We run automated handling and machining lines in our own plants and repair them ourselves. We need a brushless AC servo motor with a holding brake and built-in absolute position feedback, to drive machine axes directly.

1. Torque: 35 N m continuous at standstill, 27 N m at 2,000 rpm (5.7 kW), 111 N m peak for starting and stopping. Our drives are 400 V.
2. Shaft load: 1,500 N across the middle of the shaft end, and 300 N along it either way. The shaft is horizontal or points down.
3. Mounting: IEC 60072 FF215, with a 180 j6 pilot and four 14 mm holes on a 215 mm circle. The M12 screws go in from the motor side.
4. Shaft end: 38 k6 x 80, key 10 x 8 x 70, M12 centre thread.
5. One existing cable with an M23 x 1 coupling carries three phases, earth, 24 V for the brake and a Hiperface DSL pair. It must leave toward the rear.
6. Room, without the cable and its plug: 340 mm behind the mounting face, 230 mm across the flange, 140 mm above the shaft axis. Mass up to 35 kg.
7. With the power off, the brake holds 35 N m.
8. Position is known at switch-on over 3,000 turns, to 0.05 degree.
9. Cogging below 1 N m; rotor balanced to G2.5.
10. Rooms up to 40 °C, bolted to the machine frame, with no fan or coolant. Dust and splashes: IP64.
11. Our fitters change the position sensor with the motor on the machine, and the brake and bearings on the bench. No regreasing in 8,000 hours at rated load.
12. We need 400 a year. The maker should be an electric motor firm with winding, machining and test bays, and suppliers for castings, forgings, sheet metal, plastics, rubber, stampings, profiles, heat treatment and coatings.

## Design

**What the shaft has to carry**

The side load acts 40 mm in front of the mounting face. With bearing centres 26.5 and 258 mm behind it, the front bearing takes 1,500 × 298 / 231.5 = 1,931 N and the rear one 431 N. The peak torque passes through rotor and shaft one way, and through stator, housing and flange the other.

**Fitting 35 N m into 340 mm**

Without a fan, I allow a lasting shear of 21 kPa at the stator bore. A 96 mm bore and a 126 mm core then give 2π × 0.048² × 0.126 × 21,000 = 38 N m. The winding estimate is lower: 36.1 N m at 14 A. A 120 mm core would give only 34.4 N m there, 2% short.

| Choice | Taken | Alternative | Why it loses |
|---|---|---|---|
| Bore | 96 mm, body 170 square | 80 mm, slimmer body | Core grows to 126 × (96/80)² = 181 mm, motor to 367 mm |
| Winding | Twelve tooth coils, heads 14 mm past the core | Distributed coils, heads roughly 35 mm | About 40 mm longer; only 28 mm is spare |
| Magnets | Bonded on the rotor, bound with glass tape | Buried in the core | Bridges leak flux; at 2,000 rpm a 43 g magnet pulls only 83 N |
| Axial location | Front bearing | Rear bearing | Heat growth would appear at the shaft end |
| Housing | Extruded tube | Casting | Draft and core tooling for a constant section |

The M12 screws sit 76 mm out in both directions, under the corners of a 170 mm square. Flutes 23 mm deep clear their heads, and the lobes beside them take the body screws.

**Smooth torque from twelve slots and eight poles**

Cogging repeats every 360/24 = 15 degrees. Three rotor packs stepped by 5 degrees largely cancel it. Three notches in one lamination give all three positions on one shaft key.

Tape over the magnets ends at radius 47.3 mm and the bore is at 48, so 0.7 mm of air remains. Each phase has four coils in parallel, wound with 124 turns of 0.85 mm wire. At 14 A, each wire carries 3.5 / 0.567 = 6.2 A/mm².

**Shaft, bearings and heat growth**

From a 56 mm collar the shaft steps down toward both ends, so every part slides on. The 38 mm output end and a 42 mm seal track lead to a 45 mm bearing seat. With a 33 kN rating, and with thrust, spring force and rotor weight added, the 6209 lasts about 30,000 h at 2,000 rpm, so grease sets the service life.

Counting only the 33 mm circle under the output keyway, bending gives 15 MPa and peak torque 16 MPa in shear: 31 MPa combined. Tripled for the keyway's notch, 93 MPa is still under half the roughly 200 MPa that C45 endures in reversed bending.

Between 20 and 100 °C the aluminium outgrows the shaft by 231.5 × 11.5e-6 × 80 = 0.2 mm. The rear 6206 therefore floats against a wave spring with 3 mm of room. The hot aluminium seats also loosen, so an O-ring in each keeps the outer ring from creeping.

**Where the torque goes**

| Link | Needed | Available |
|---|---|---|
| Motor, stall | 35 N m | 38 N m from shear; 36.1 N m estimated at 14 A |
| Motor, peak | 111 N m | 120 N m estimated at 53 A |
| Stator bond, 158 × 126 mm | 111 N m | Only 0.022 MPa shear; a tongue backs it up |
| Four M5, flange to housing | 111 N m | 4 × 5,000 N × 0.15 × 0.0965 m = 290 N m at 5 kN preload |
| Brake | 35 N m | 40 N m rated |

**Pieces and how they are made**

At 400 motors a year the end pieces are cut from solid. Laminations, at 100,800 of each kind, justify dies.

| Piece | Material | Process and what it asks |
|---|---|---|
| Front flange | 6061-T6 | Turned, milled; pilot finish-turned true to the bearing seat |
| Housing | 6063-T6 | Extruded, bored, milled, broached; constant outline |
| Rear shield | 6061-T6 | Spigot and bearing seat turned together; bays milled with 8 mm corners |
| Rear cover | 6061-T6 | Turned hollow, outline milled |
| Shaft | C45 | Turned, milled, seal track hardened, ground; reliefs at ground shoulders |
| Bearing retainer | S355 | Laser-cut ring, turned seat, zinc plated |
| Stator, rotor laminations | M400-50A, 0.5 mm | Progressive dies |
| End insulator | PPS-GF40 | Moulded; 1 degree draft |
| Slot liner | Aramid and polyester laminate | Die cut, creased, folded |
| Slot wedge | PPSU | Extruded T, sawn |
| Balance discs | 6061-T6 | Turned; drilled to balance |
| Socket plate | DX51D | Laser cut |
| Connection board | FR4 | Etched, 2 oz copper on both sides |

Brake, encoder, receptacle, bearings, seal, magnets, warning sign and standard hardware are bought.

**One cable, four plugs**

An angled M23 receptacle on the rear shield points backward. Phase leads of 2.5 mm² run from the connection board past the brake and through a window in the shield. Phases, brake, encoder data and winding sensor each have a keyed plug under the rear cover. Earth has its own screw.

**Keeping water out**

A lip seal runs on the shaft. Each of the three body joints has a 2 mm O-ring squeezed 20%, and all body screws lie outside it. The three retainer screws pass inside, so each has a bonded seal under its head.

**Assembly and repair**

1. Stack, wind and connect the stator; bond it into the housing from the front.
2. Shrink the packs onto the shaft, fit magnets and tape, balance, then fit the bearings.
3. Screw the rotor into the flange by its retainer and guide the housing over it.
4. Add the shield with its brake, then encoder, plugs, cover and warning sign.

The encoder comes out from behind. The brake leaves with the shield, and its disc passes over the rear bearing. With the shield off, the rotor needs support, because the magnets pull it onto the bore. A bench guide must come with the motor to hold the two apart, because without it fingers can be crushed between them; it has yet to be designed.

**Check against the brief**

1. Torque: to be tested. A 120 mm core would miss both lasting torques, with 34.4 N m at 14 A and 26.7 N m at 10.8 A. The 126 mm core is 5% longer and gives 34.4 × 1.05 = 36.1 N m at stall and 26.7 × 1.05 = 28 N m at 2,000 rpm, by estimate. Peak torque is available only to about 1,700 rpm; does the buyer need it up to 2,000? If so, the winding must change.
2. Shaft load: met; 93 MPa in the notched shaft, 1,931 N on the front bearing, and 30,000 h there with the thrust included.
3. Mounting: met; pilot 180 mm +0.014/−0.011, four 14 mm holes on 215 mm, 5 mm free beside the M12 heads.
4. Shaft end: met, with a 10 x 8 x 70 key and M12 thread. The drawing asks for 38.002 to 38.018 mm, which is k6; limits from 38.000 mm would let through shafts up to 0.002 mm too thin.
5. Cable: contacts and direction met, but missed at peak current, and the buyer must confirm the cable's pin layout. The phase plug is rated 20 A and the receptacle 30 A, so 53 A must be brief. The drive must limit its time, and a heating test of the plug in the hot motor has yet to set that limit. The model doesn't have it, and its release waits for it.
6. Room: met; 312 mm long, 205 mm across, 124.3 mm above the axis. Mass: met, about 32 kg of 35: aluminium 9, core sheets 11.5, shaft 4, coils and magnets 3.5, brake 2.4, the rest 2.
7. Brake: rated 40 N m, but not shown to hold 35 at 100 °C; its maker must give the hot torque, or a stronger brake goes in.
8. Position: turns met by the encoder's 4,096. Its 0.03 degree leaves 0.02 for its coupling and the shaft's twist, still to be worked out.
9. Cogging: 0.5 N m estimated, to be tested. G2.5 is reached by drilling the discs and is checked on every rotor.
10. Heat: to be tested. I estimate 100 to 107 °C at the housing and 125 °C in the winding, if the frame sheds 3 to 4 W/K. The encoder's limit is 115 °C, so its margin is thin, and the buyer must confirm what the frame sheds. Plain polyester film is a 130 °C material and would have only 5 °C in hand, so the slot liner is an aramid and polyester laminate for 155 °C. The housing is too hot to touch. It carries a hot-surface sign on top, and the manual must ask for a barrier on the machine wherever hands can reach the motor, far enough off to leave its air free. IP64: to be tested.
11. Sensor change on the machine: met, but the shaft must be free to turn while the commutation angle is stored again. That lifts the brake, so a hanging load must first be propped and uncoupled. Brake and bearings on the bench: met only once the bench guide is designed, and the brake's hub is bonded to the shaft and comes off only with heat, after the rear bearing. Grease life: 10,000 to 19,000 h estimated, to be tested.
12. Volume: met by the processes above, at about two motors a working day.

design.py (build123d, millimetres) builds the pieces and their assembly, and ends with product, the parts list, where each made piece names the folder of its shop programs. Its other words: bodies: what moves as one, the first standing still; joins: how the copies of a body hold; joints: a tree, each at 0 in the pose drawn; cables: drawn only; order: each copy with the way it comes from, and how far; show: about six seconds of the product at work; stands: false if it is held, hung or bolted down; mounted: what a wall, door or bench holds; in_place: wound, tied or threaded where it sits; carries: the load of its use; yearly: how many are made in a year; spec: the ratings, loads, sizes and flows of such a product; drives: what moves each axis; tools: tool points with their payload; tolerances: datums, sizes and fits that matter, by piece. Part 1 of 2:

FILE: design.py
"""Brushless AC servo motor, frame 170: 35 N m at stall, 2000 rpm, holding brake, absolute encoder, one cable.

Pieces are drawn with z along the shaft, toward the rear, and y up. Sizes that end in _Z count from the mounting face.
"""
from math import cos, radians, sin, tan

from build123d import *


# Screws: pitch, clearance hole, and the ISO 4762 head and socket
PITCH = {3: 0.5, 4: 0.7, 5: 0.8, 6: 1, 12: 1.75}
TAP_DRILL = {3: 2.5, 4: 3.3, 5: 4.2, 6: 5, 12: 10.2}
CLEAR = {3: 3.4, 4: 4.5, 5: 5.5, 6: 6.6}
HEAD_D = {3: 5.5, 4: 7, 5: 8.5, 6: 10}
SOCKET_AF = {3: 2.5, 4: 3, 5: 4, 6: 5}
COUNTERBORE = {4: 8, 5: 10, 6: 11}
DRILL_POINT = 140
LEAD_IN, EDGE_BREAK = 0.5, 0.4

# Body
BODY_W, FLUTE, FLUTE_R, LOBE_R = 170, 23, 13, 9
HOUSING_Z, SHIELD_Z, COVER_Z, REAR_Z = 20, 247, 297, 312
HOUSING_L, SHIELD_L, COVER_L = SHIELD_Z - HOUSING_Z, COVER_Z - SHIELD_Z, REAR_Z - COVER_Z
REGISTER_D, REGISTER_L = 162, 8.5  # at each of the three joints
SPIGOT_D, SPIGOT_L, SPIGOT_BORE = REGISTER_D - 0.06, 8, 148
GLAND_D, GLAND_W, GLAND_AT = 158.8, 2.8, 4  # O-ring groove in each spigot
O_RING_BORE, CORD = 158, 2  # squeezed 20%
REAR_SCREW_R, SHIELD_SCREW_ANGLE, COVER_SCREW_ANGLE = 90, 35, 55
SCREW_L, SCREW_GRIP, BODY_TAP_L = 20, 8.5, 13.5  # M6
DOWEL_D, DOWEL_L, DOWEL_SEAT, DOWEL_HOLE, DOWEL_ROOM = 4, 12, 8, 3.98, 4.2
FRONT_DOWEL_ANGLE, REAR_DOWEL_ANGLE = 35, 55
HOUSING_BORE, GROOVE_W, GROOVE_R = 156, 6, 80.7  # the groove clocks and earths the stator
SIGN_R, SIGN_CORNER_R, SIGN_T = 25, 3, 0.5  # hot surface, on top of the housing

# Front flange, IEC 60072 FF215
FLANGE_W, FLANGE_T, FLANGE_CORNER_D, FLANGE_EDGE_R = 205, HOUSING_Z, 265, 5
PILOT_D, PILOT_H, MOUNT_PCD, MOUNT_HOLE = 180, 4, 215, 14
RECESS_D, RECESS_Z, BOSS_D, BOSS_Z, SHAFT_HOLE = 140, 3, 85, 1.5, 43
FLANGE_SCREW_R, FLANGE_SCREW_ANGLE, FLANGE_SCREW_Z, FLANGE_SCREW_L = 96.5, 55, 5.5, 25
RETAINER_PCD, RETAINER_SCREW_ANGLE = 105, 30
RETAINER_SCREW_L, RETAINER_SCREW_Z = 35, 7.2  # M4
SEALING_BORE, SEALING_D, SEALING_T = 4.1, 7.2, 1  # a bonded seal under each head
SEALING_SEAT_Z = RETAINER_SCREW_Z + SEALING_T
HUB_D, RELIEF_Z = 120, 14
AXIS_HEIGHT = FLANGE_W / 2

# Bearings, seal and circlips
SEAL_BORE, SEAL_D, SEAL_W, SEAL_Z, SEAL_PRESS = 42, 55, 7, 3.5, 0.25  # DIN 3760
FRONT_BORE, FRONT_OD, FRONT_W, FRONT_Z = 45, 85, 19, 17  # 6209: it passes clear over the seal's track
REAR_BORE, REAR_OD, REAR_W, REAR_BEARING_Z = 30, 62, 16, 250  # 6206
FRONT_MIDDLE_Z, REAR_MIDDLE_Z = FRONT_Z + FRONT_W / 2, REAR_BEARING_Z + REAR_W / 2
CREEP_GLAND = 1.6  # depth of the groove in each seat: an O-ring keeps the outer ring from creeping when the aluminium is hot
FRONT_SHOULDER_D, CLAMP_GAP = 78, 0.2
RETAINER_D, RETAINER_T, RETAINER_SEAT, RETAINER_SEAT_L = 117, 6, FRONT_OD + 0.2, 1.5  # the seat centres it on the bearing
RETAINER_Z, RETAINER_DOWEL_ANGLE = FRONT_Z + FRONT_W - RETAINER_SEAT_L, 90
HUB_Z = RETAINER_Z - CLAMP_GAP
WAVE_OD, WAVE_ID, WAVE_T, WAVE_ROOM, WAVE_PRESS, WAVES = 61, 54, 0.6, 3, 0.15, 4
CIRCLIP = {45: (42.5, 1.75, 1.85, 4.7), 38: (36, 1.75, 1.85, 4.2), 30: (28.6, 1.5, 1.6, 3.5)}  # DIN 471: groove, thickness, groove width, rim

# Stator: twelve tooth coils
SHEET_T, SHEETS, CORE_Z = 0.5, 252, 59
CORE_L = SHEETS * SHEET_T
CORE_MIDDLE_Z, CORE_END_Z = CORE_Z + CORE_L / 2, CORE_Z + CORE_L
STATOR_SEAT, STATOR_D, STATOR_BORE = 158, 157.9, 96
TEETH, TOOTH_W = 12, 14
SLOT_IN, SLOT_OUT, SLOT_MOUTH, SLOT_R = 50.5, 70, 4, 1
TOOTH_PITCH = 360 / TEETH
HALF_PITCH = TOOTH_PITCH / 2
FIRST_TOOTH_ANGLE = 75
TONGUE_PRESS = 0.08  # the bare, sheared flanks of every sheet's tongue bite into the housing's groove
TONGUE_W, TONGUE_R, TONGUE_ANGLE, PUNCH_R = GROOVE_W + TONGUE_PRESS, 80.5, 45, 0.4
PEG_R, PEG_D, PEG_HOLE, PEG_H = 74, 3, 3.2, 2.5
LINER_T, LINER_L, LINER_MOUTH = 0.25, 132.5, 4.5
WEDGE_W, WEDGE_T, WEDGE_L = 11, 1, 146
INSULATOR_D, INSULATOR_BORE, INSULATOR_T, INSULATOR_DRAFT = 155, 97, 3.3, 1
SADDLE_W, SADDLE_H, SADDLE_IN, SADDLE_RAMP, CHEEK_W = 14.1, 1.2, 47, 25, 10.5
COIL_SEAT = INSULATOR_T + SADDLE_H
WALL_R, WALL_T, WALL_H, CHEEK_T, CHEEK_H = 73.7, 1.8, 17.5, 1.7, 9.5
POST_D, POST_HOLE, POST_ANGLE, ROOT_R = 6, 2.5, 30, 0.4
COIL_IN, COIL_OUT, COIL_GAP, WIRE_D = 52, 67.5, 1.2, 0.9
BOARD_T = 1.6
RING_D, RING_BORE, RING_HOLE, RING_Z = INSULATOR_D, 78, 3.2, CORE_END_Z + WALL_H
PHASE_RINGS, STAR_RING = (66, 58.5, 51), 43.5  # radii of the tracks on the connection board
LEADS_R, PAD_ANGLE = 68, 9
WIRE_HOLE, PHASE_HOLE, SENSOR_HOLE = 1.2, 2.6, 4
SENSOR_T, SENSOR_W, SENSOR_L, SENSOR_R = 1.6, 3, 4, 52
SLEEVE_T, SLEEVE_L = 0.6, 11  # two layers, shut at the tip; they run on over the sensor's sheathed cable

# Rotor: eight poles in three packs
POLES, MAGNET_ROWS = 8, 3
SKEW = 5  # from pack to pack: a third of the cogging period
PACK_SHEETS, PACK_L = SHEETS // MAGNET_ROWS, CORE_L / MAGNET_ROWS
MAGNET_L, MAGNET_W, MAGNET_R = 41.5, 28, 47
MAGNET_SEAT, BOND = 41.4, 0.04
ROTOR_D, ROTOR_BORE, POCKET_W = 90, 46, MAGNET_W + 0.3
SHRINK = 0.06  # the packs are shrunk onto the shaft; the loosest pair, 0.011 tight, holds three times the peak torque
VENT_D, VENT_R = 5, 35
CORE_KEY_W, CORE_KEY_H, CORE_KEYWAY_DEPTH, CORE_KEY_L = 6, 6, 3.5, 70  # DIN 6885 A; it only sets the skew, and is small because the discs must balance it
NOTCH_W, NOTCH_R = CORE_KEY_W + 0.08, 25.8
BANDAGE_T, DISC_D, DISC_BORE, DISC_T = 0.3, 92, 46.1, 6
NUT_THREAD, NUT_PITCH, NUT_D, NUT_FACE_D, NUT_T = 45, 1.5, 65, 56, 10  # DIN 981 KM9
NUT_SLOT_W, NUT_SLOT_DEPTH, NUT_SLOT_ANGLE = 6, 2.5, 45
TAB_WASHER_D, TAB_WASHER_T, TABS, TAB_W, INNER_TAB_R = 69, 1.25, 17, 5.8, 20  # DIN 5406 MB9
TAB_WASHER_Z = CORE_END_Z + DISC_T
TAB_SLOT_Z, TAB_SLOT_L, TAB_SLOT_W, TAB_SLOT_DEPTH = 197, 22, 8, 3

# Shaft: end DIN 748 38 k6 x 80, key DIN 6885 A, centre hole DIN 332 D M12
END_D, END_L, END_CHAMFER, END_ROOT_R = 38, 80, 1, 0.6
KEY_W, KEY_H, KEYWAY_DEPTH, KEY_L, KEY_Z = 10, 8, 5, 70, -39
P9 = 0.03  # keyways are so much narrower than their keys
P9_LIMITS = {6: (-0.042, -0.012), 10: (-0.051, -0.015)}  # by the key's width
KEYWAY_W, CORE_KEYWAY_W = KEY_W - P9, CORE_KEY_W - P9
CENTRE_THREAD, CENTRE_TAP_L, CENTRE_BORE, CENTRE_BORE_L, CENTRE_MOUTH = 12, 28, 13, 9.5, 18
K6 = 0.012  # the output end and the bearing seats are drawn this much over their nominal size, within k6
TRACK_END_Z = 11.5  # of the seal's hardened track
SHOULDER_D, COLLAR_D, COLLAR_Z, CORE_SEAT_D = 52, 56, 47, ROTOR_BORE + SHRINK
CORE_SEAT_Z, THREAD_Z, THREAD_RELIEF_D, THREAD_RELIEF_W = CORE_Z - DISC_T, 188, 42.7, 3
BRAKE_SEAT_D, BRAKE_HUB_Z, BRAKE_HUB_L, BRAKE_KEY_L = 38, 206, 24, 20
SLIP = 0.03  # play of the brake hub, filled with retaining compound
CLIP_PLAY = 0.15  # before the two rear circlips, which only guard tight seats
UNDERCUT_W, UNDERCUT_DEPTH, TAIL_Z = 2.5, 0.3, 271  # grinding reliefs

# Brake and rear shield
BRAKE_D, BRAKE_BORE, BRAKE_PCD, BRAKE_TAP_L = 124, 70, 104, 14
BRAKE_PILOT_D, BRAKE_PILOT_H, BRAKE_PIN_ANGLE = 76, 2, 270
MAGNET_BODY_L, ARMATURE_T, LINING_T, END_PLATE_T, BRAKE_STROKE = 21, 6, 7, 4, 0.3
LINING_D, BRAKE_HUB_D, BRAKE_POST_R, BRAKE_POST_D = 104, 52, 57, 8
SPLINES, SPLINE_ROOT, SPLINE_TIP, SPLINE_W, SPLINE_L = 18, 64, 68, 5, 17  # the disc's bore passes over the rear bearing
CHAMBER_D, DECK, BULKHEAD_T, DECK_BORE = 150, 30, 8, 46
DECK_Z, DECK_TAP_L = SHIELD_Z + DECK, 7
SPRING_FLOOR = REAR_BEARING_Z + REAR_W + WAVE_ROOM - SHIELD_Z
SHIELD_HUB_D, BAY_D, BAY_CORNER_R, RIB_W, RIB_ANGLE = 82, 149, 8, 16, 45
WINDOW_ANGLE, WINDOW_R, WINDOW_H, WINDOW_W = 110, 60.5, 25, 30  # the stator's leads pass it with their socket and plug on
EARTH_R, EARTH_SCREW_L, EARTH_TAP_L, LUG_T, LUG_L = 66, 8, 9, 0.8, 14
EARTH_WASHER_BORE, EARTH_WASHER_D, EARTH_WASHER_T = 4.3, 8, 0.5  # DIN 6798 A, without its teeth
COVER_T, COVER_EDGE_R = 5, 2
JACK_R, JACK_ANGLE = 88, 27  # two M6 threads, in which the cover's own screws push it off

# Encoder, size 36 with a 1:3 taper shaft
TAPER_D, TAPER_TIP_D, TAPER_L, TAPER_MOUTH, TAPER_PILOT_L, TAPER_TAP_L = 8, 5.5, 7.5, 10, 9, 19
ENCODER_D, ENCODER_L, ENCODER_Z, ENCODER_SHAFT_D = 36, 26, 274, 10
TAPER_SCREW_Z = TAIL_Z + RETAINER_SCREW_L - TAPER_TAP_L + 2
COUPLING_D, COUPLING_BORE, COUPLING_T, COUPLING_EAR_W, ENCODER_PCD = 45, 39, 0.4, 7, 72
LEDGE_Y, LEDGE_DROP, DATA_SOCKET, SENSOR_SOCKET = 6.5, 8, (5.5, 10.5), (-7, 10.5)
LEDGE_Z = ENCODER_Z + ENCODER_L - LEDGE_DROP
PLUG_PITCH, PLUG_DEPTH, PLUG_TOP = 2, 4.5, 2

# Plugs inside the shield; x runs outward through the middle of the window
PHASE_WAYS, BRAKE_WAYS = (3, 4.2), (2, 3)  # contacts and their pitch
PHASE_SOCKET, BRAKE_SOCKET = (67.5, 0), (53, -3)
SOCKET_L, SOCKET_WALL, SOCKET_MOUTH, SOCKET_DEPTH, SOCKET_BARB, SOCKET_PLAY, PLUG_GRIP = 20, 1.3, 6, 9, 0.5, 0.3, 7
PLATE_T, PLATE_SCREWS = 1.9, [(36, -3), (60, 28)]
PLATE_CORNERS = [(31, -10, 3), (60, -10, 0), (63, -12, 2), (73, -12, 1), (74, 0, 0), (73, 12, 0), (65, 33, 3), (55, 33, 3), (55, 24, 3), (60, 16, 3), (60, 4, 3), (31, 4, 3)]

# Receptacle, M23 x 1; drawn with z up and x toward its mouth
RECEPTACLE_Z, FOOT_W, FOOT_T, FOOT_H = 270, 26, 3, 8
FOOT_HOLES, FOOT_SCREW_L, FOOT_TAP_L = 19.8, 8, 6
WIRE_WAY, NECK_D, SPINE_W = 17, 22, 13
BARREL_D, BARREL_HEIGHT, BARREL_L, BELLY_DROP, BELLY_L = 24, 27, 24, 2.5, 19
NOSE_D, NOSE_BORE, NOSE_END = 23, 19, 38
INSERT_AT, INSERT_L, SHROUD_L, SHROUD_T = 12, 17, 8, 0.6
CRIMP_AT, CRIMP_L, CONTACT_L = 17, 10, 19  # each barrel lies 5 deep in a chamber of its own
POWER_PIN, SIGNAL_PIN = (2, 3.2), (1, 1.8)  # pin and crimp barrel
CONTACT_R, PHASE_PIN_ANGLES = 5.5, (20, 90, 160)  # 4.3 of air from phase to phase, 6.5 to the brake and data pins
EARTH_PIN, BRAKE_PIN, DATA_PIN = (0, -1.6), (4.5, -6.1), (1.15, -6)
SCREEN_W, SCREEN_H, SCREEN_T, SCREEN_AT = 5.7, 3.4, 0.25, 22  # round the data pair
POWER_WIRE, BRAKE_WIRE, SIGNAL_WIRE, SENSOR_CABLE = 2.8, 1.4, 1, 1.6
FOOT_RING_BORE, FOOT_CORD, FOOT_GLAND = 18.5, 1.5, 1.2


def polar(radius, angle):
    return (radius * cos(radians(angle)), radius * sin(radians(angle)))


def spun(x, y, angle):
    return (x * cos(radians(angle)) - y * sin(radians(angle)), x * sin(radians(angle)) + y * cos(radians(angle)))


def bolt_circle(radius, count, first):
    return [polar(radius, first + k * 360 / count) for k in range(count)]


def chamfered(corners):
    """Turned corners (diameter, z); one with a third size becomes a chamfer of that size."""
    points = []
    for before, (d, z, *size), after in zip(corners[-1:] + corners, corners, corners[1:] + corners[:1]):
        for other in (before, after) if size else ():
            way = Vector((other[0] - d) / 2, other[1] - z).normalized() * size[0]
            points.append((d + 2 * way.X, z + way.Y))
        if not size:
            points.append((d, z))
    return points


def half_section(corners):
    with BuildSketch(Plane.XZ) as section:
        with BuildLine():
            Polyline([(d / 2, z) for d, z in chamfered(corners)], close=True)
        make_face()
    return section.sketch


def rounded_outline(corners):
    """A face through corners (x, y, radius)."""
    with BuildSketch() as outline:
        Polygon([corner[:2] for corner in corners], align=None)
        for x, y, radius in corners:
            if radius:
                fillet(outline.vertices().sort_by_distance((x, y, 0))[0], radius)
    return outline.sketch


def drill_point(d):
    return d / 2 / tan(radians(DRILL_POINT / 2))


def drilled(d, depth):
    """What a drill takes out below z = 0."""
    with BuildPart() as hole:
        revolve(half_section([(0, 0), (d, 0), (d, -depth), (0, -depth - drill_point(d))]))
    return hole.part


def tap_drill_depth(d, length):
    return length + 3 * PITCH[d]


def tapped(d, length):
    """A blind thread below z = 0."""
    with BuildPart() as hole:
        add(drilled(TAP_DRILL[d], tap_drill_depth(d, length)))
        Cylinder(d / 2, length, align=HANGING)
    return hole.part


def spigot(face, way):
    """A spigot with its O-ring groove, from the joint face to its tip."""
    near, far = face + way * (GLAND_AT - GLAND_W / 2), face + way * (GLAND_AT + GLAND_W / 2)
    return [(SPIGOT_D, face), (SPIGOT_D, near), (GLAND_D, near), (GLAND_D, far), (SPIGOT_D, far), (SPIGOT_D, face + way * SPIGOT_L, LEAD_IN)]


def register(face, way):
    """The bore that takes a spigot, from its mouth inward; the long lead-in spares the O-ring."""
    return [(REGISTER_D + 1.2, face), (REGISTER_D, face + way * 1.6), (REGISTER_D, face + way * REGISTER_L)]


def slot_corners(inset=0):
    """The stator slot that lies along x."""
    half = lambda x: x * tan(radians(HALF_PITCH)) - (TOOTH_W / 2 + inset) / cos(radians(HALF_PITCH))
    near, far, radius = SLOT_IN + inset, SLOT_OUT - inset, SLOT_R - inset
    return [(near, -half(near), radius), (far, -half(far), radius), (far, half(far), radius), (near, half(near), radius)]


def coil_build(radius):
    """The thickness of the winding at that distance along its tooth."""
    return radius * tan(radians(HALF_PITCH)) - COIL_GAP - TOOTH_W / 2 - LINER_T


STANDING, HANGING = (Align.CENTER, Align.CENTER, Align.MIN), (Align.CENTER, Align.CENTER, Align.MAX)
OUTWARD, UPWARD = (Align.MIN, Align.CENTER), (Align.CENTER, Align.MIN)
FLIP = Rot(180, 0, 0)
FLAT, LAND = BODY_W / 2, BODY_W / 2 - FLUTE
BODY_CORNERS = [(*spun(x, y, turn), r) for turn in range(0, 360, 90) for x, y, r in ((FLAT, LAND, LOBE_R), (LAND, LAND, FLUTE_R), (LAND, FLAT, LOBE_R))]
MOUNT_HOLES = bolt_circle(MOUNT_PCD / 2, 4, 45)
FLANGE_SCREWS = bolt_circle(FLANGE_SCREW_R, 4, FLANGE_SCREW_ANGLE)
RETAINER_SCREWS = bolt_circle(RETAINER_PCD / 2, 3, RETAINER_SCREW_ANGLE)
SHIELD_SCREWS = bolt_circle(REAR_SCREW_R, 4, SHIELD_SCREW_ANGLE)
COVER_SCREWS = bolt_circle(REAR_SCREW_R, 4, COVER_SCREW_ANGLE)
JACK_HOLES = bolt_circle(JACK_R, 2, JACK_ANGLE)
BRAKE_SCREWS = bolt_circle(BRAKE_PCD / 2, 4, RIB_ANGLE)
RING_SCREWS = bolt_circle(WALL_R, 3, POST_ANGLE)
PEGS = bolt_circle(PEG_R, 3, TONGUE_ANGLE)
ENCODER_SCREWS = bolt_circle(ENCODER_PCD / 2, 2, 0)
SOCKET_PLATE_SCREWS = [spun(*place, WINDOW_ANGLE) for place in PLATE_SCREWS]
FOOT_SCREWS = [(x * FOOT_HOLES / 2, y * FOOT_HOLES / 2) for x, y in ((1, 1), (-1, 1), (-1, -1), (1, -1))]
FRONT_DOWEL, REAR_DOWEL = polar(REAR_SCREW_R, FRONT_DOWEL_ANGLE), polar(REAR_SCREW_R, REAR_DOWEL_ANGLE)
RETAINER_DOWEL, BRAKE_DOWEL = polar(RETAINER_PCD / 2, RETAINER_DOWEL_ANGLE), polar(BRAKE_PCD / 2, BRAKE_PIN_ANGLE)
DOWEL_ROOM_L = DOWEL_L - DOWEL_SEAT + 1
EARTH_SCREW = polar(EARTH_R, RIB_ANGLE)
TOOTH_ANGLES = [FIRST_TOOTH_ANGLE + k * TOOTH_PITCH for k in range(TEETH)]
POLE_ANGLES = [k * 360 / POLES for k in range(POLES)]
PACK_TURNS = [(row - 1) * (SKEW - POLE_ANGLES[3]) for row in range(MAGNET_ROWS)]  # each pack takes the key in another of its three notches
MAGNET_PLACES = [(CORE_Z + (row + 0.5) * PACK_L, angle + (row - 1) * SKEW) for row in range(MAGNET_ROWS) for angle in POLE_ANGLES]
LINE_PADS = [polar(PHASE_RINGS[k % 3], angle - PAD_ANGLE) for k, angle in enumerate(TOOTH_ANGLES)]
STAR_PADS = [polar(STAR_RING, angle + PAD_ANGLE) for angle in TOOTH_ANGLES]
PHASE_ANGLES = (TOOTH_ANGLES[0], TOOTH_ANGLES[1] - PAD_ANGLE, TOOTH_ANGLES[2] - PAD_ANGLE)
PHASE_PADS = [polar(LEADS_R, angle) for angle in PHASE_ANGLES]
SENSOR_COIL = 2
SENSOR_ANGLE = TOOTH_ANGLES[SENSOR_COIL]
SENSOR_WAY = polar(LEADS_R, SENSOR_ANGLE)
BRAKE_KEY_Z = BRAKE_HUB_Z + BRAKE_HUB_L / 2
KEYWAYS = [  # name, seat, middle, length, width, depth
    ("output keyway", END_D, KEY_Z, KEY_L, KEYWAY_W, KEYWAY_DEPTH),
    ("core keyway", CORE_SEAT_D, CORE_MIDDLE_Z, CORE_KEY_L, CORE_KEYWAY_W, CORE_KEYWAY_DEPTH),
    ("slot for the tab washer", NUT_THREAD, TAB_SLOT_Z, TAB_SLOT_L, TAB_SLOT_W, TAB_SLOT_DEPTH),
    ("brake keyway", BRAKE_SEAT_D, BRAKE_KEY_Z, BRAKE_KEY_L, KEYWAY_W, KEYWAY_DEPTH)]

# Turned contours, as (diameter, z, chamfer)
FLANGE_BORE = [(FRONT_OD, HUB_Z, LEAD_IN), (FRONT_OD, FRONT_Z), (FRONT_SHOULDER_D, FRONT_Z), (FRONT_SHOULDER_D, SEAL_Z + SEAL_W),
               (SEAL_D, SEAL_Z + SEAL_W, LEAD_IN), (SEAL_D, SEAL_Z), (SHAFT_HOLE, SEAL_Z)]
SHIELD_BORE = [(BRAKE_PILOT_D, 0, LEAD_IN), (BRAKE_PILOT_D, BRAKE_PILOT_H + 0.2), (REAR_OD, BRAKE_PILOT_H + 0.2, LEAD_IN), (REAR_OD, SPRING_FLOOR), (DECK_BORE, SPRING_FLOOR)]
SHAFT_FRONT = [(END_D + K6, -END_L, END_CHAMFER), (END_D + K6, 0), (SEAL_BORE, 0, 0.3), (SEAL_BORE, TRACK_END_Z), (FRONT_BORE + K6, TRACK_END_Z, LEAD_IN),
               (FRONT_BORE + K6, FRONT_Z + FRONT_W), (SHOULDER_D, FRONT_Z + FRONT_W, LEAD_IN), (SHOULDER_D, COLLAR_Z, 1), (COLLAR_D, COLLAR_Z, LEAD_IN)]
SHAFT_REAR = [(COLLAR_D, CORE_SEAT_Z, LEAD_IN), (CORE_SEAT_D, CORE_SEAT_Z), (CORE_SEAT_D, THREAD_Z - 1), (NUT_THREAD, THREAD_Z), (NUT_THREAD, BRAKE_HUB_Z, 1.2),
              (BRAKE_SEAT_D - SLIP, BRAKE_HUB_Z), (BRAKE_SEAT_D - SLIP, REAR_BEARING_Z, LEAD_IN), (REAR_BORE + K6, REAR_BEARING_Z), (REAR_BORE + K6, TAIL_Z, 1)]
CIRCLIP_Z = {FRONT_BORE: FRONT_Z - CIRCLIP[FRONT_BORE][2], BRAKE_SEAT_D: BRAKE_HUB_Z + BRAKE_HUB_L + CLIP_PLAY, REAR_BORE: REAR_BEARING_Z + REAR_W + CLIP_PLAY}
SHAFT_GROOVES = [  # name, seat, root diameter, z, width
    *[("circlip groove", d, CIRCLIP[d][0], z, CIRCLIP[d][2]) for d, z in CIRCLIP_Z.items()],
    *[("grinding relief", d, d - 2 * UNDERCUT_DEPTH, z, UNDERCUT_W)
      for d, z in ((FRONT_BORE, FRONT_Z + FRONT_W - UNDERCUT_W), (ROTOR_BORE, CORE_SEAT_Z), (BRAKE_SEAT_D, BRAKE_HUB_Z), (REAR_BORE, REAR_BEARING_Z))],
    ("thread relief", NUT_THREAD, THREAD_RELIEF_D, THREAD_Z, THREAD_RELIEF_W)]


def cone_depth(mouth, bore):
    """The depth of a 60 degree centre."""
    return (mouth - bore) / 2 / tan(radians(30))


def flange_outline():
    with BuildSketch() as outline:
        Rectangle(FLANGE_W, FLANGE_W)
        Circle(FLANGE_CORNER_D / 2, mode=Mode.INTERSECT)
        fillet(outline.vertices(), FLANGE_EDGE_R)
    return outline.sketch


def shield_bays():
    """The four bays between the shield's ribs; the upper one holds the leads."""
    with BuildSketch() as bays:
        with Locations(Rot(0, 0, RIB_ANGLE)):
            Circle(BAY_D / 2)
            Circle(SHIELD_HUB_D / 2, mode=Mode.SUBTRACT)
            Rectangle(BODY_W, RIB_W, mode=Mode.SUBTRACT)
            Rectangle(RIB_W, BODY_W, mode=Mode.SUBTRACT)
        fillet(bays.vertices(), BAY_CORNER_R)
    return bays.sketch


def shield_window():
    with BuildSketch() as window:
        with PolarLocations(WINDOW_R, 1, WINDOW_ANGLE):
            RectangleRounded(WINDOW_H, WINDOW_W, BAY_CORNER_R)
    return window.sketch


def socket_size(ways, pitch, play=0):
    return pitch + 2 * SOCKET_WALL + play, ways * pitch + 2 * SOCKET_WALL + play


def wedge_corners():
    """A T: its bar shuts the slot's mouth, its stem parts the two coils."""
    foot, back = SLOT_IN + LINER_T, SLOT_OUT - LINER_T
    half = [(foot, WEDGE_W / 2), (foot + WEDGE_T, WEDGE_W / 2), (foot + WEDGE_T, WEDGE_T / 2), (back, WEDGE_T / 2)]
    return [(x, -y) for x, y in half] + half[::-1]


def stator_slots():
    slot = rounded_outline(slot_corners())
    with BuildSketch() as slots:
        with PolarLocations(0, TEETH):
            add(slot)
        with PolarLocations(STATOR_BORE / 2, TEETH):
            Rectangle(2 * SLOT_MOUTH, SLOT_MOUTH)
    return slots.sketch


# Made pieces

def make_front_flange():
    with BuildPart() as flange:
        extrude(flange_outline(), FLANGE_T)
        chamfer(flange.edges().filter_by(Plane.XY), EDGE_BREAK)
        revolve(half_section([(0, 0), (PILOT_D, 0), (PILOT_D, -PILOT_H, LEAD_IN), (0, -PILOT_H)]))
        revolve(half_section([(0, FLANGE_T), *spigot(FLANGE_T, 1), (HUB_D, FLANGE_T + SPIGOT_L), (HUB_D, HUB_Z, LEAD_IN), (0, HUB_Z)]))
        # bearing and seal seats, and the recess round the front boss
        revolve(half_section([(0, HUB_Z + 1), (HUB_D, HUB_Z), *FLANGE_BORE, (SHAFT_HOLE, BOSS_Z), (BOSS_D, BOSS_Z), (BOSS_D, RECESS_Z), (RECESS_D, RECESS_Z),
                              (RECESS_D, -PILOT_H, LEAD_IN), (PILOT_D, -PILOT_H), (0, -PILOT_H - 1)]), mode=Mode.SUBTRACT)
        with BuildSketch(Plane.XY.offset(RELIEF_Z)):  # lightening groove
            Circle(SPIGOT_BORE / 2)
            Circle(HUB_D / 2, mode=Mode.SUBTRACT)
        extrude(amount=FLANGE_T, mode=Mode.SUBTRACT)
        with Locations(*MOUNT_HOLES):
            Hole(MOUNT_HOLE / 2)
        with Locations(*FLANGE_SCREWS), Locations(FLIP):
            CounterBoreHole(CLEAR[5] / 2, COUNTERBORE[5] / 2, FLANGE_SCREW_Z)
        with Locations(*RETAINER_SCREWS), Locations(FLIP):
            CounterBoreHole(CLEAR[4] / 2, COUNTERBORE[4] / 2, SEALING_SEAT_Z)
        with Locations((0, 0, FRONT_MIDDLE_Z)):
            Cylinder(FRONT_OD / 2 + CREEP_GLAND, GLAND_W, mode=Mode.SUBTRACT)
        with Locations((*RETAINER_DOWEL, HUB_Z)):
            add(drilled(DOWEL_HOLE, DOWEL_SEAT), mode=Mode.SUBTRACT)
        with Locations((*FRONT_DOWEL, FLANGE_T)):
            add(drilled(DOWEL_ROOM, DOWEL_ROOM_L), mode=Mode.SUBTRACT)
    return flange.part


def make_housing():
    with BuildPart() as housing:
        with BuildSketch():
            add(rounded_outline(BODY_CORNERS))
            Circle(HOUSING_BORE / 2, mode=Mode.SUBTRACT)
            Rectangle(GROOVE_R, GROOVE_W, rotation=TONGUE_ANGLE, align=OUTWARD, mode=Mode.SUBTRACT)
        extrude(amount=HOUSING_L)
        Cylinder(STATOR_SEAT / 2, CORE_END_Z - HOUSING_Z, align=STANDING, mode=Mode.SUBTRACT)
        for face, way, turn, bore, screws, thread, dowel in ((0, 1, FLIP, STATOR_SEAT, FLANGE_SCREWS, 5, FRONT_DOWEL),
                                                             (HOUSING_L, -1, Rot(), HOUSING_BORE, SHIELD_SCREWS, 6, REAR_DOWEL)):
            revolve(half_section([(0, face), *register(face, way), (bore + 1, face + way * REGISTER_L),
                                  (bore - 1, face + way * (REGISTER_L + 1)), (0, face + way * (REGISTER_L + 1))]), mode=Mode.SUBTRACT)
            with Locations(*screws), Locations(Pos(0, 0, face) * turn):
                add(tapped(thread, BODY_TAP_L), mode=Mode.SUBTRACT)
            with Locations(Pos(*dowel, face) * turn):
                add(drilled(DOWEL_HOLE, DOWEL_SEAT), mode=Mode.SUBTRACT)
    return housing.part


def make_rear_shield():
    with BuildPart() as shield:
        extrude(rounded_outline(BODY_CORNERS), SHIELD_L)
        chamfer(shield.edges().filter_by(Plane.XY), EDGE_BREAK)  # the two seams
        revolve(half_section([*spigot(0, -1), (SPIGOT_BORE, -SPIGOT_L, LEAD_IN), (SPIGOT_BORE, 0)]))
        # the cover's register, encoder deck, spring floor, bearing seat and the brake's pilot
        revolve(half_section([(0, SHIELD_L), *register(SHIELD_L, -1), (CHAMBER_D, SHIELD_L - REGISTER_L, LEAD_IN), (CHAMBER_D, DECK), (DECK_BORE, DECK, LEAD_IN),
                              *SHIELD_BORE[::-1], (SPIGOT_BORE, 0), (0, -1)]), mode=Mode.SUBTRACT)
        with Locations((0, 0, REAR_MIDDLE_Z - SHIELD_Z)):
            Cylinder(REAR_OD / 2 + CREEP_GLAND, GLAND_W, mode=Mode.SUBTRACT)
        extrude(Plane.XY.offset(BULKHEAD_T) * shield_bays(), DECK, mode=Mode.SUBTRACT)
        extrude(shield_window(), BULKHEAD_T, mode=Mode.SUBTRACT)
        with Locations((0, 0, SHIELD_L)):
            with Locations(*SHIELD_SCREWS, *BRAKE_SCREWS):
                CounterBoreHole(CLEAR[6] / 2, COUNTERBORE[6] / 2, SHIELD_L - SCREW_GRIP)
            with Locations(*COVER_SCREWS):
                add(tapped(6, BODY_TAP_L), mode=Mode.SUBTRACT)
        with Locations(*ENCODER_SCREWS, *SOCKET_PLATE_SCREWS), Locations((0, 0, DECK)):
            add(tapped(3, DECK_TAP_L), mode=Mode.SUBTRACT)
        with Locations((*EARTH_SCREW, DECK)):
            add(tapped(4, EARTH_TAP_L), mode=Mode.SUBTRACT)
        with Locations(REAR_DOWEL, BRAKE_DOWEL), Locations(FLIP):
            add(drilled(DOWEL_ROOM, DOWEL_ROOM_L), mode=Mode.SUBTRACT)
        with Locations(Pos(0, FLAT, RECEPTACLE_Z - SHIELD_Z) * Rot(-90, 0, 0)):
            Hole(WIRE_WAY / 2, FLAT - LEADS_R)
            with Locations(*FOOT_SCREWS):
                add(tapped(3, FOOT_TAP_L), mode=Mode.SUBTRACT)
    return shield.part


def make_rear_cover():
    with BuildPart() as cover:
        extrude(rounded_outline(BODY_CORNERS), COVER_L)
        fillet(cover.edges().group_by(Axis.Z)[-1], COVER_EDGE_R)
        revolve(half_section([*spigot(0, -1), (SPIGOT_BORE, -SPIGOT_L, LEAD_IN), (SPIGOT_BORE, 0)]))
        Cylinder(SPIGOT_BORE / 2, COVER_L - COVER_T, align=STANDING, mode=Mode.SUBTRACT)
        with Locations((0, 0, COVER_L)), Locations(*COVER_SCREWS):
            CounterBoreHole(CLEAR[6] / 2, COUNTERBORE[6] / 2, COVER_L - SCREW_GRIP)
        with Locations(*JACK_HOLES):
            Hole(6 / 2)
    return cover.part


def make_shaft():
    with BuildPart() as shaft:
        revolve(half_section([(0, -END_L), *SHAFT_FRONT, *SHAFT_REAR, (0, TAIL_Z)]))
        fillet(shaft.edges().filter_by(GeomType.CIRCLE).sort_by_distance((0, END_D / 2, 0))[0], END_ROOT_R)
        for _, _, root, z, width in SHAFT_GROOVES:
            revolve(half_section([(root, z), (COLLAR_D, z), (COLLAR_D, z + width), (root, z + width)]), mode=Mode.SUBTRACT)
        for _, seat, z, length, width, depth in KEYWAYS:
            with BuildSketch(Plane.ZX.offset(seat / 2 - depth)), Locations((z, 0)):
                SlotOverall(length, width)
            extrude(amount=KEY_H, mode=Mode.SUBTRACT)
        with Locations(Pos(0, 0, -END_L) * FLIP):
            add(tapped(CENTRE_THREAD, CENTRE_TAP_L), mode=Mode.SUBTRACT)
            add(drilled(CENTRE_BORE, CENTRE_BORE_L), mode=Mode.SUBTRACT)
            CounterSinkHole(CENTRE_BORE / 2, CENTRE_MOUTH / 2, CENTRE_BORE_L, counter_sink_angle=60)
        with Locations((0, 0, TAIL_Z)):
            add(tapped(4, TAPER_TAP_L), mode=Mode.SUBTRACT)
            add(drilled(TAPER_TIP_D, TAPER_PILOT_L), mode=Mode.SUBTRACT)
            Cone(TAPER_TIP_D / 2, TAPER_D / 2, TAPER_L, align=HANGING, mode=Mode.SUBTRACT)
            CounterSinkHole(TAPER_TIP_D / 2, TAPER_MOUTH / 2, TAPER_L / 2, counter_sink_angle=60)
    return shaft.part


def make_bearing_retainer():
    with BuildPart() as retainer:
        revolve(half_section([(RETAINER_D, 0), (RETAINER_D, RETAINER_T), (FRONT_SHOULDER_D, RETAINER_T), (FRONT_SHOULDER_D, RETAINER_SEAT_L),
                              (RETAINER_SEAT, RETAINER_SEAT_L), (RETAINER_SEAT, 0, EDGE_BREAK)]))
        with Locations(*RETAINER_SCREWS):
            Hole(4 / 2)
        with Locations(RETAINER_DOWEL):
            Hole(CLEAR[4] / 2)
    return retainer.part


def make_stator_lamination():
    with BuildPart() as lamination:
        with BuildSketch():
            Circle(STATOR_D / 2)
            RectangleRounded(TONGUE_R, TONGUE_W, PUNCH_R, rotation=TONGUE_ANGLE, align=OUTWARD)
            Circle(STATOR_BORE / 2, mode=Mode.SUBTRACT)
            add(stator_slots(), mode=Mode.SUBTRACT)
            with Locations(*PEGS):
                Circle(PEG_HOLE / 2, mode=Mode.SUBTRACT)
        extrude(amount=SHEET_T)
    return lamination.part


def make_rotor_lamination():
    with BuildPart() as lamination:
        with BuildSketch():
            Circle(ROTOR_D / 2)
            Circle(ROTOR_BORE / 2, mode=Mode.SUBTRACT)
            for turn in PACK_TURNS:
                RectangleRounded(NOTCH_W, NOTCH_R, PUNCH_R, rotation=-turn, align=UPWARD, mode=Mode.SUBTRACT)
            with PolarLocations(MAGNET_SEAT, POLES):
                Rectangle(MAGNET_R - MAGNET_SEAT, POCKET_W, align=OUTWARD, mode=Mode.SUBTRACT)
            with PolarLocations(VENT_R, POLES):
                Circle(VENT_D / 2, mode=Mode.SUBTRACT)
        extrude(amount=SHEET_T)
    return lamination.part


def make_end_insulator():
    def inside_corners(builder, z):
        return builder.edges().filter_by(Plane.XY).filter_by_position(Axis.Z, z - 0.1, z + 0.1).filter_by(lambda edge: edge.is_interior)

    def drafted_wall(middle, thickness, height):
        top = thickness - 2 * (height - INSULATOR_T) * tan(radians(INSULATOR_DRAFT))
        return half_section([(middle - thickness, INSULATOR_T), (middle + thickness, INSULATOR_T), (middle + top, height), (middle - top, height)])

    with BuildPart() as saddle:  # the wire bends over its round edges, and its cheek keeps the turns out of the bore
        with BuildSketch(Plane.YZ.offset(SADDLE_IN)), Locations((0, INSULATOR_T)):
            SlotOverall(SADDLE_W, 2 * SADDLE_H)
        extrude(amount=WALL_R - SADDLE_IN)
        split(bisect_by=Plane((COIL_OUT + 0.5, 0, COIL_SEAT), z_dir=(tan(radians(SADDLE_RAMP)), 0, 1)), keep=Keep.BOTTOM)
        with BuildSketch(Plane.XY.offset(COIL_SEAT)), Locations((COIL_IN - CHEEK_T - 1, 0)):
            RectangleRounded(CHEEK_T, CHEEK_W, 0.5, align=OUTWARD)
        extrude(amount=CHEEK_H - COIL_SEAT, taper=INSULATOR_DRAFT)
        fillet(inside_corners(saddle, COIL_SEAT), ROOT_R)
    with BuildPart() as insulator:
        Cylinder(INSULATOR_D / 2, INSULATOR_T, align=STANDING)
        revolve(drafted_wall(2 * WALL_R, WALL_T, WALL_H))
        with Locations(*RING_SCREWS), Locations((0, 0, INSULATOR_T)):
            Cone(POST_D / 2 + (WALL_H - INSULATOR_T) * tan(radians(INSULATOR_DRAFT)), POST_D / 2, WALL_H - INSULATOR_T, align=STANDING)
        fillet(inside_corners(insulator, INSULATOR_T), ROOT_R)
        with PolarLocations(0, TEETH, HALF_PITCH):
            add(saddle.part)
        Hole(INSULATOR_BORE / 2)
        extrude(stator_slots(), COIL_SEAT, dir=(0, 0, 1), mode=Mode.SUBTRACT)
        with Locations(*RING_SCREWS):
            Cone(POST_HOLE / 2 - 0.1, POST_HOLE / 2 + 0.06, WALL_H, align=STANDING, mode=Mode.SUBTRACT)
        with Locations(*PEGS):
            Cone(PEG_D / 2 - 0.2, PEG_D / 2, PEG_H, align=HANGING)
    return insulator.part


def make_slot_liner():
    with BuildPart() as liner:
        with BuildSketch():
            add(rounded_outline(slot_corners()))
            add(rounded_outline(slot_corners(LINER_T)), mode=Mode.SUBTRACT)
            with Locations((SLOT_IN, 0)):
                Rectangle(LINER_MOUTH, LINER_MOUTH, mode=Mode.SUBTRACT)
        extrude(amount=LINER_L / 2, both=True)
    return liner.part


def make_slot_wedge():
    with BuildPart() as wedge:
        with BuildSketch():
            Polygon(wedge_corners(), align=None)
        extrude(amount=WEDGE_L / 2, both=True)
    return wedge.part


def make_balance_disc():
    with BuildPart() as disc:
        Cylinder(DISC_D / 2, DISC_T, align=STANDING)
        Hole(DISC_BORE / 2)
        chamfer(disc.edges().filter_by(GeomType.CIRCLE), LEAD_IN)
    return disc.part


def make_socket_plate():
    with BuildPart() as plate:
        with BuildSketch():
            add(rounded_outline(PLATE_CORNERS))
            for place, ways in ((PHASE_SOCKET, PHASE_WAYS), (BRAKE_SOCKET, BRAKE_WAYS)):
                with Locations(place):
                    RectangleRounded(*socket_size(*ways, SOCKET_PLAY), 0.5, mode=Mode.SUBTRACT)
            with Locations(*PLATE_SCREWS):
                Circle(CLEAR[3] / 2, mode=Mode.SUBTRACT)
        extrude(amount=PLATE_T)
    return plate.part


def make_connection_board():
    with BuildPart() as board:
        Cylinder(RING_D / 2, BOARD_T, align=STANDING)
        Hole(RING_BORE / 2)
        for places, d in ((RING_SCREWS, RING_HOLE), (LINE_PADS + STAR_PADS, WIRE_HOLE), (PHASE_PADS, PHASE_HOLE), ([SENSOR_WAY], SENSOR_HOLE)):
            with Locations(*places):
                Hole(d / 2)
    return board.part


# Windings and bought parts

def make_coil():
    """124 turns round the tooth that lies along x."""
    wide, long = TOOTH_W + 2 * LINER_T, CORE_L + 2 * COIL_SEAT
    with BuildPart() as coil:
        for radius in (COIL_IN, COIL_OUT):
            with BuildSketch(Plane.YZ.offset(radius)):
                RectangleRounded(wide + 2 * coil_build(radius), long + 2 * coil_build(radius), SADDLE_H + coil_build(radius))
        loft()
        with BuildSketch(Plane.YZ):
            RectangleRounded(wide, long, SADDLE_H)
        extrude(amount=SLOT_OUT, mode=Mode.SUBTRACT)
    return coil.part


def make_winding_sensor():
    with BuildPart() as sensor:
        Box(SENSOR_T, SENSOR_W, SENSOR_L, align=STANDING)
    return sensor.part


def make_sensor_sleeve():
    with BuildPart() as sleeve:
        with BuildSketch():
            RectangleRounded(SENSOR_T + 2 * SLEEVE_T, SENSOR_W + 2 * SLEEVE_T, SLEEVE_T)
        extrude(amount=SLEEVE_L)
        with Locations((0, 0, SLEEVE_T)):
            Box(SENSOR_T, SENSOR_W, SLEEVE_L, align=STANDING, mode=Mode.SUBTRACT)
    return sleeve.part


def make_magnet():
    with BuildPart() as magnet:
        with BuildSketch():
            with Locations((MAGNET_SEAT + BOND, 0)):
                Rectangle(MAGNET_R, MAGNET_W, align=OUTWARD)
            Circle(MAGNET_R, mode=Mode.INTERSECT)
        extrude(amount=MAGNET_L / 2, both=True)
    return magnet.part


def make_ring(bore, outside, length, edge=0):
    with BuildPart() as ring:
        Cylinder(outside / 2, length, align=STANDING)
        if bore:
            Hole(bore / 2)
        if edge:
            chamfer(ring.edges().filter_by(GeomType.CIRCLE), edge)
    return ring.part


def make_bearing(bore, outside, width):
    """The inner ring, and the outer ring with its balls and shields."""
    inner_land, outer_land = bore + 0.3 * (outside - bore), outside - 0.3 * (outside - bore)
    pitch_r, ball_r = (bore + outside) / 4, 0.15 * (outside - bore)
    with BuildPart() as inner:
        revolve(half_section([(bore, 0, 1), (inner_land, 0), (inner_land, width), (bore, width, 1)]))
        with Locations((0, 0, width / 2)):
            Torus(pitch_r, ball_r + 0.05, mode=Mode.SUBTRACT)
    with BuildPart() as outer:
        revolve(half_section([(inner_land + 0.2, 0.6), (outer_land, 0.6), (outer_land, 0), (outside, 0, 0.6), (outside, width, 0.6),
                              (outer_land, width), (outer_land, width - 0.6), (inner_land + 0.2, width - 0.6)]))
        with Locations((0, 0, width / 2)):
            Torus(pitch_r, ball_r)
    return inner.part, outer.part


def make_shaft_seal():
    with BuildPart() as seal:
        revolve(half_section([(SEAL_BORE + 2, 0), (SEAL_D + SEAL_PRESS, 0, LEAD_IN), (SEAL_D + SEAL_PRESS, SEAL_W), (SEAL_D - 4, SEAL_W), (SEAL_D - 4, 2),
                              (SEAL_BORE + 5, 2), (SEAL_BORE + 5, SEAL_W - 1), (SEAL_BORE + 2, SEAL_W - 1), (SEAL_BORE - 0.02, SEAL_W - 2)]))
    return seal.part


def make_circlip(seat):
    groove, thickness, _, rim = CIRCLIP[seat]
    with BuildPart() as clip:
        with BuildSketch():
            with Locations((0, rim / 4)):
                Circle(groove / 2 + 0.75 * rim)
            with PolarLocations(groove / 2 + 0.75 * rim, 2, 260, 20, endpoint=True):
                Circle(0.65 * rim)
                Circle(0.28 * rim, mode=Mode.SUBTRACT)
            Circle(groove / 2, mode=Mode.SUBTRACT)
            Rectangle(seat, 2.5, rotation=270, align=OUTWARD, mode=Mode.SUBTRACT)
        extrude(amount=thickness)
    return clip.part


def make_wave_spring():
    """Drawn a little higher than its room, on which it presses."""
    swing, steps = (WAVE_ROOM - WAVE_T) / 2 + WAVE_PRESS, 12
    with BuildPart() as wave:
        for k in range(steps + 1):
            with BuildSketch(Plane.XZ.rotated((0, 0, k * 360 / WAVES / steps))), Locations(((WAVE_OD + WAVE_ID) / 4, swing * sin(radians(k * 360 / steps)))):
                Rectangle((WAVE_OD - WAVE_ID) / 2, WAVE_T)
        loft()
    with BuildPart() as spring:
        with PolarLocations(0, WAVES):
            add(wave.part)
    return spring.part


def make_lock_nut():
    with BuildPart() as nut:
        revolve(half_section([(NUT_THREAD, 0), (NUT_FACE_D, 0), (NUT_D, 2.5), (NUT_D, NUT_T, LEAD_IN), (NUT_THREAD, NUT_T)]))
        with PolarLocations(NUT_D / 2, 4, NUT_SLOT_ANGLE):
            Box(2 * NUT_SLOT_DEPTH, NUT_SLOT_W, 2 * NUT_T, mode=Mode.SUBTRACT)
    return nut.part


def make_tab_washer():
    """Drawn with one tab bent into a slot of the nut; the others lie flat."""
    root = NUT_D / 2 - NUT_SLOT_DEPTH + 0.1
    with BuildPart() as washer:
        with BuildSketch():
            Circle(NUT_FACE_D / 2)
            for k in range(TABS):
                Rectangle(TAB_WASHER_D / 2 if k else root, TAB_W, rotation=NUT_SLOT_ANGLE + k * 360 / TABS, align=OUTWARD)
            Circle(NUT_THREAD / 2 + 0.05, mode=Mode.SUBTRACT)
            with Locations((0, INNER_TAB_R)):
                Rectangle(TAB_W, CORE_KEYWAY_DEPTH, align=UPWARD)
        extrude(amount=TAB_WASHER_T)
        with BuildSketch(), PolarLocations(root, 1, NUT_SLOT_ANGLE):
            Rectangle(TAB_WASHER_T, TAB_W, align=OUTWARD)
        extrude(amount=TAB_WASHER_D / 2 - root)
    return washer.part


def make_key(length, width=KEY_W, height=KEY_H):
    with BuildPart() as key:
        with BuildSketch(Plane.ZX):
            SlotOverall(length, width)
        extrude(amount=height)
        chamfer(key.edges().filter_by(Plane.ZX), 0.4)
    return key.part


def make_brake_body():
    """Magnet body, armature and end plate; z = 0 is the face that bears on the shield."""
    armature = -MAGNET_BODY_L - BRAKE_STROKE
    end_plate = -MAGNET_BODY_L - ARMATURE_T - LINING_T
    with BuildPart() as brake:
        Cylinder(BRAKE_D / 2, MAGNET_BODY_L, align=HANGING)
        revolve(half_section([(0, 0), (BRAKE_PILOT_D - 0.1, 0), (BRAKE_PILOT_D - 0.1, BRAKE_PILOT_H, LEAD_IN), (0, BRAKE_PILOT_H)]))
        with Locations((*BRAKE_DOWEL, -DOWEL_SEAT)):  # its pin lets it on one way only, with the leads in the window
            add(make_ring(0, DOWEL_D, DOWEL_L, LEAD_IN))
        with PolarLocations(BRAKE_POST_R, 6):
            Cylinder(BRAKE_POST_D / 2, -end_plate, align=HANGING)
        for z, thickness in ((armature, ARMATURE_T - BRAKE_STROKE), (end_plate, END_PLATE_T)):
            with Locations((0, 0, z)):
                Cylinder(BRAKE_D / 2, thickness, align=HANGING)
        Hole(BRAKE_BORE / 2)
        with Locations(*BRAKE_SCREWS):
            Hole(6 / 2, BRAKE_TAP_L)
    return brake.part


def brake_splines(play=0):
    with BuildSketch() as splines:
        Circle(SPLINE_ROOT / 2 + 2 * play)
        with PolarLocations(SPLINE_ROOT / 2, SPLINES):
            Rectangle(SPLINE_TIP - SPLINE_ROOT + 4 * play, SPLINE_W + play)
    return splines.sketch


def make_brake_hub():
    with BuildPart() as hub:
        extrude(brake_splines(), BRAKE_HUB_L)
        revolve(half_section([(BRAKE_SEAT_D, 0, LEAD_IN), (BRAKE_BORE, 0), (BRAKE_BORE, SPLINE_L, 3.5), (BRAKE_HUB_D, SPLINE_L),
                              (BRAKE_HUB_D, BRAKE_HUB_L, LEAD_IN), (BRAKE_SEAT_D, BRAKE_HUB_L, LEAD_IN)]), mode=Mode.INTERSECT)
        with BuildSketch():
            Rectangle(KEY_W + SLIP, BRAKE_SEAT_D / 2 + KEY_H - KEYWAY_DEPTH + 0.3, align=UPWARD)
        extrude(amount=BRAKE_HUB_L, mode=Mode.SUBTRACT)
    return hub.part


def make_brake_disc():
    """z = 0 is the brake's face on the shield."""
    with BuildPart() as disc:
        with BuildSketch(Plane.XY.offset(-MAGNET_BODY_L - ARMATURE_T - LINING_T / 2)):
            Circle(LINING_D / 2)
            add(brake_splines(0.08), mode=Mode.SUBTRACT)
        extrude(amount=(LINING_T - BRAKE_STROKE) / 2, both=True)
    return disc.part


def make_encoder_body():
    """z = 0 is the deck. The spring-steel coupling holds the case against turning and gives with the shaft; it is drawn flat."""
    front = ENCODER_Z - DECK_Z
    with BuildPart() as encoder:
        revolve(half_section([(0, front), (ENCODER_D, front, LEAD_IN), (ENCODER_D, front + ENCODER_L, 1), (0, front + ENCODER_L)]))
        with BuildSketch():
            Circle(COUPLING_D / 2)
            SlotCenterToCenter(ENCODER_PCD, COUPLING_EAR_W)
            Circle(COUPLING_BORE / 2, mode=Mode.SUBTRACT)
            Rectangle(COUPLING_EAR_W, (COUPLING_D + COUPLING_BORE) / 2)
        extrude(amount=COUPLING_T)
        with Locations(*ENCODER_SCREWS):  # captive washers
            Cylinder(COUPLING_EAR_W / 2, PLATE_T, align=STANDING)
            Hole(CLEAR[3] / 2)
        Hole(ENCODER_SHAFT_D / 2 + 0.05)
        with BuildSketch(Plane.XY.offset(LEDGE_Z - DECK_Z)), Locations((0, LEDGE_Y)):
            Rectangle(ENCODER_D, ENCODER_D, align=UPWARD)
        extrude(amount=LEDGE_DROP, mode=Mode.SUBTRACT)
        for place, ways in ((DATA_SOCKET, 4), (SENSOR_SOCKET, 2)):
            extrude(Pos(*place, LEDGE_Z - DECK_Z) * plug_outline(ways), -PLUG_DEPTH, mode=Mode.SUBTRACT)
    return encoder.part


def make_encoder_shaft():
    """z = 0 is the end of the motor's shaft."""
    neck, top = ENCODER_Z - TAIL_Z - 1, ENCODER_Z + ENCODER_L - TAIL_Z - 1
    with BuildPart() as shaft:
        revolve(half_section([(0, -TAPER_L), (TAPER_TIP_D, -TAPER_L), (TAPER_D, 0), (TAPER_D, neck), (ENCODER_SHAFT_D, neck), (ENCODER_SHAFT_D, top), (0, top)]))
        with Locations((0, 0, top)):
            CounterBoreHole(CLEAR[4] / 2, COUNTERBORE[4] / 2, TAIL_Z + top - TAPER_SCREW_Z)
    return shaft.part


def make_o_ring(bore, cord):
    with BuildPart() as ring:
        Torus((bore + cord) / 2, cord / 2)
    return ring.part


def make_cap_screw(d, length):
    with BuildPart() as screw:
        revolve(half_section([(0, -length), (d, -length, d / 10), (d, 0), (HEAD_D[d], 0), (HEAD_D[d], d, d / 10), (0, d)]))
        with BuildSketch(Plane.XY.offset(d)):
            RegularPolygon(SOCKET_AF[d] / 2, 6, major_radius=False)
        extrude(amount=-0.55 * d, mode=Mode.SUBTRACT)
    return screw.part

def make_tapping_screw(d=2.9, length=9.5, head_d=5.6, head_h=2.2):
    with BuildPart() as screw:
        revolve(half_section([(0, -length), (d, -length, d / 3), (d, 0), (head_d, 0), (head_d, head_h, 1), (0, head_h)]))
        with Locations((0, 0, head_h)), PolarLocations(0, 2, 0, 180):
            Box(d, d / 4, d, mode=Mode.SUBTRACT)
    return screw.part


def make_earth_lug(eye=8, barrel=4.6, crimp_l=6):
    """DIN 46234 4-2.5; the barrel points along y."""
    with BuildPart() as lug:
        with BuildSketch():
            Circle(eye / 2)
            Rectangle(barrel - 1, LUG_L, align=UPWARD)
            Circle(CLEAR[4] / 2, mode=Mode.SUBTRACT)
        extrude(amount=LUG_T)
        with BuildSketch(Plane.ZX.offset(LUG_L)), Locations((barrel / 2 + 0.1, 0)):
            Circle(barrel / 2)
            Circle(POWER_WIRE / 2, mode=Mode.SUBTRACT)
        extrude(amount=-crimp_l)
    return lug.part


def make_warning_sign():
    with BuildPart() as sign:
        with BuildSketch() as triangle:
            RegularPolygon(SIGN_R, 3)
            fillet(triangle.vertices(), SIGN_CORNER_R)
        extrude(amount=SIGN_T)
    return sign.part


def plug_outline(ways, grip=0):
    with BuildSketch() as outline:
        Rectangle(PLUG_PITCH * ways + 0.8 + grip, 3.3 + grip)
        Rectangle(PLUG_PITCH, 2.5, align=UPWARD)
    return outline.sketch


def make_plug(ways):
    """z = 0 is the mouth of its socket in the encoder."""
    with BuildPart() as plug:
        extrude(Plane.XY.offset(-PLUG_DEPTH) * plug_outline(ways, 0.04), PLUG_DEPTH + PLUG_TOP)
        with Locations((0, 0, PLUG_TOP)):
            Box(PLUG_PITCH * ways + 2, 4.5, 1, align=HANGING)
    return plug.part


def silos(ways, pitch, grip=0):
    """A wall round each contact; the cut corners key the plug."""
    with BuildSketch() as silo:
        Rectangle(pitch - 0.6 + grip, pitch - 0.6 + grip)
        chamfer(silo.vertices().group_by(Axis.X)[-1], pitch / 5)
    with BuildSketch() as row:
        with GridLocations(0, pitch, 1, ways):
            add(silo.sketch)
    return row.sketch


def make_lead_socket(ways, pitch):
    """z = 0 is the rim that bears under the socket plate; two sprung ears catch over it. The contacts are left out."""
    thick, wide = socket_size(ways, pitch)
    with BuildPart() as socket:
        with BuildSketch(Plane.XY.offset(SOCKET_MOUTH)):
            RectangleRounded(thick, wide, 0.5)
        extrude(amount=-SOCKET_L)
        Box(thick, wide + 2 * SOCKET_WALL, SOCKET_WALL, align=HANGING)
        with BuildSketch(Plane.YZ), Locations((0, PLATE_T)):
            Trapezoid(wide + 2 * SOCKET_BARB, SOCKET_MOUTH / 2, 75, align=UPWARD)
        extrude(amount=pitch / 3, both=True)
        extrude(Plane.XY.offset(SOCKET_MOUTH) * silos(ways, pitch), -SOCKET_DEPTH, mode=Mode.SUBTRACT)
    return socket.part


def make_lead_plug(ways, pitch):
    """z = 0 is the mouth of its socket."""
    with BuildPart() as plug:
        Box(pitch + SOCKET_WALL, ways * pitch + SOCKET_WALL, PLUG_GRIP, align=STANDING)
        extrude(silos(ways, pitch, 0.04), LEAD_IN - SOCKET_DEPTH)
        chamfer(plug.edges().group_by(Axis.Z)[0], 0.3)
    return plug.part


POWER_CONTACTS = [EARTH_PIN, *[polar(CONTACT_R, angle) for angle in PHASE_PIN_ANGLES]]  # earth, U, V, W
DATA_CONTACTS, BRAKE_CONTACTS = ([(x, y), (-x, y)] for x, y in (DATA_PIN, BRAKE_PIN))  # plus, minus


def make_receptacle_foot():
    with BuildPart() as foot:
        with BuildSketch():
            RectangleRounded(FOOT_W, FOOT_W, 3)
        extrude(amount=FOOT_H)
        chamfer(foot.edges().group_by(Axis.Z)[-1], 0.8)
        with BuildSketch(Plane.XY.offset(FOOT_T)), GridLocations(FOOT_W, FOOT_W, 2, 2):  # room for the screw heads
            RectangleRounded(FOOT_W / 2, FOOT_W / 2, 3.2)
        extrude(amount=FOOT_H, mode=Mode.SUBTRACT)
        Hole(WIRE_WAY / 2)
        Cylinder(FOOT_RING_BORE / 2 + FOOT_CORD + 0.1, FOOT_GLAND, align=STANDING, mode=Mode.SUBTRACT)
        with Locations((0, 0, FOOT_H)):
            Hole(NOSE_BORE / 2, FOOT_H - FOOT_T)
        with Locations(*FOOT_SCREWS):
            Hole(CLEAR[3] / 2)
    return foot.part
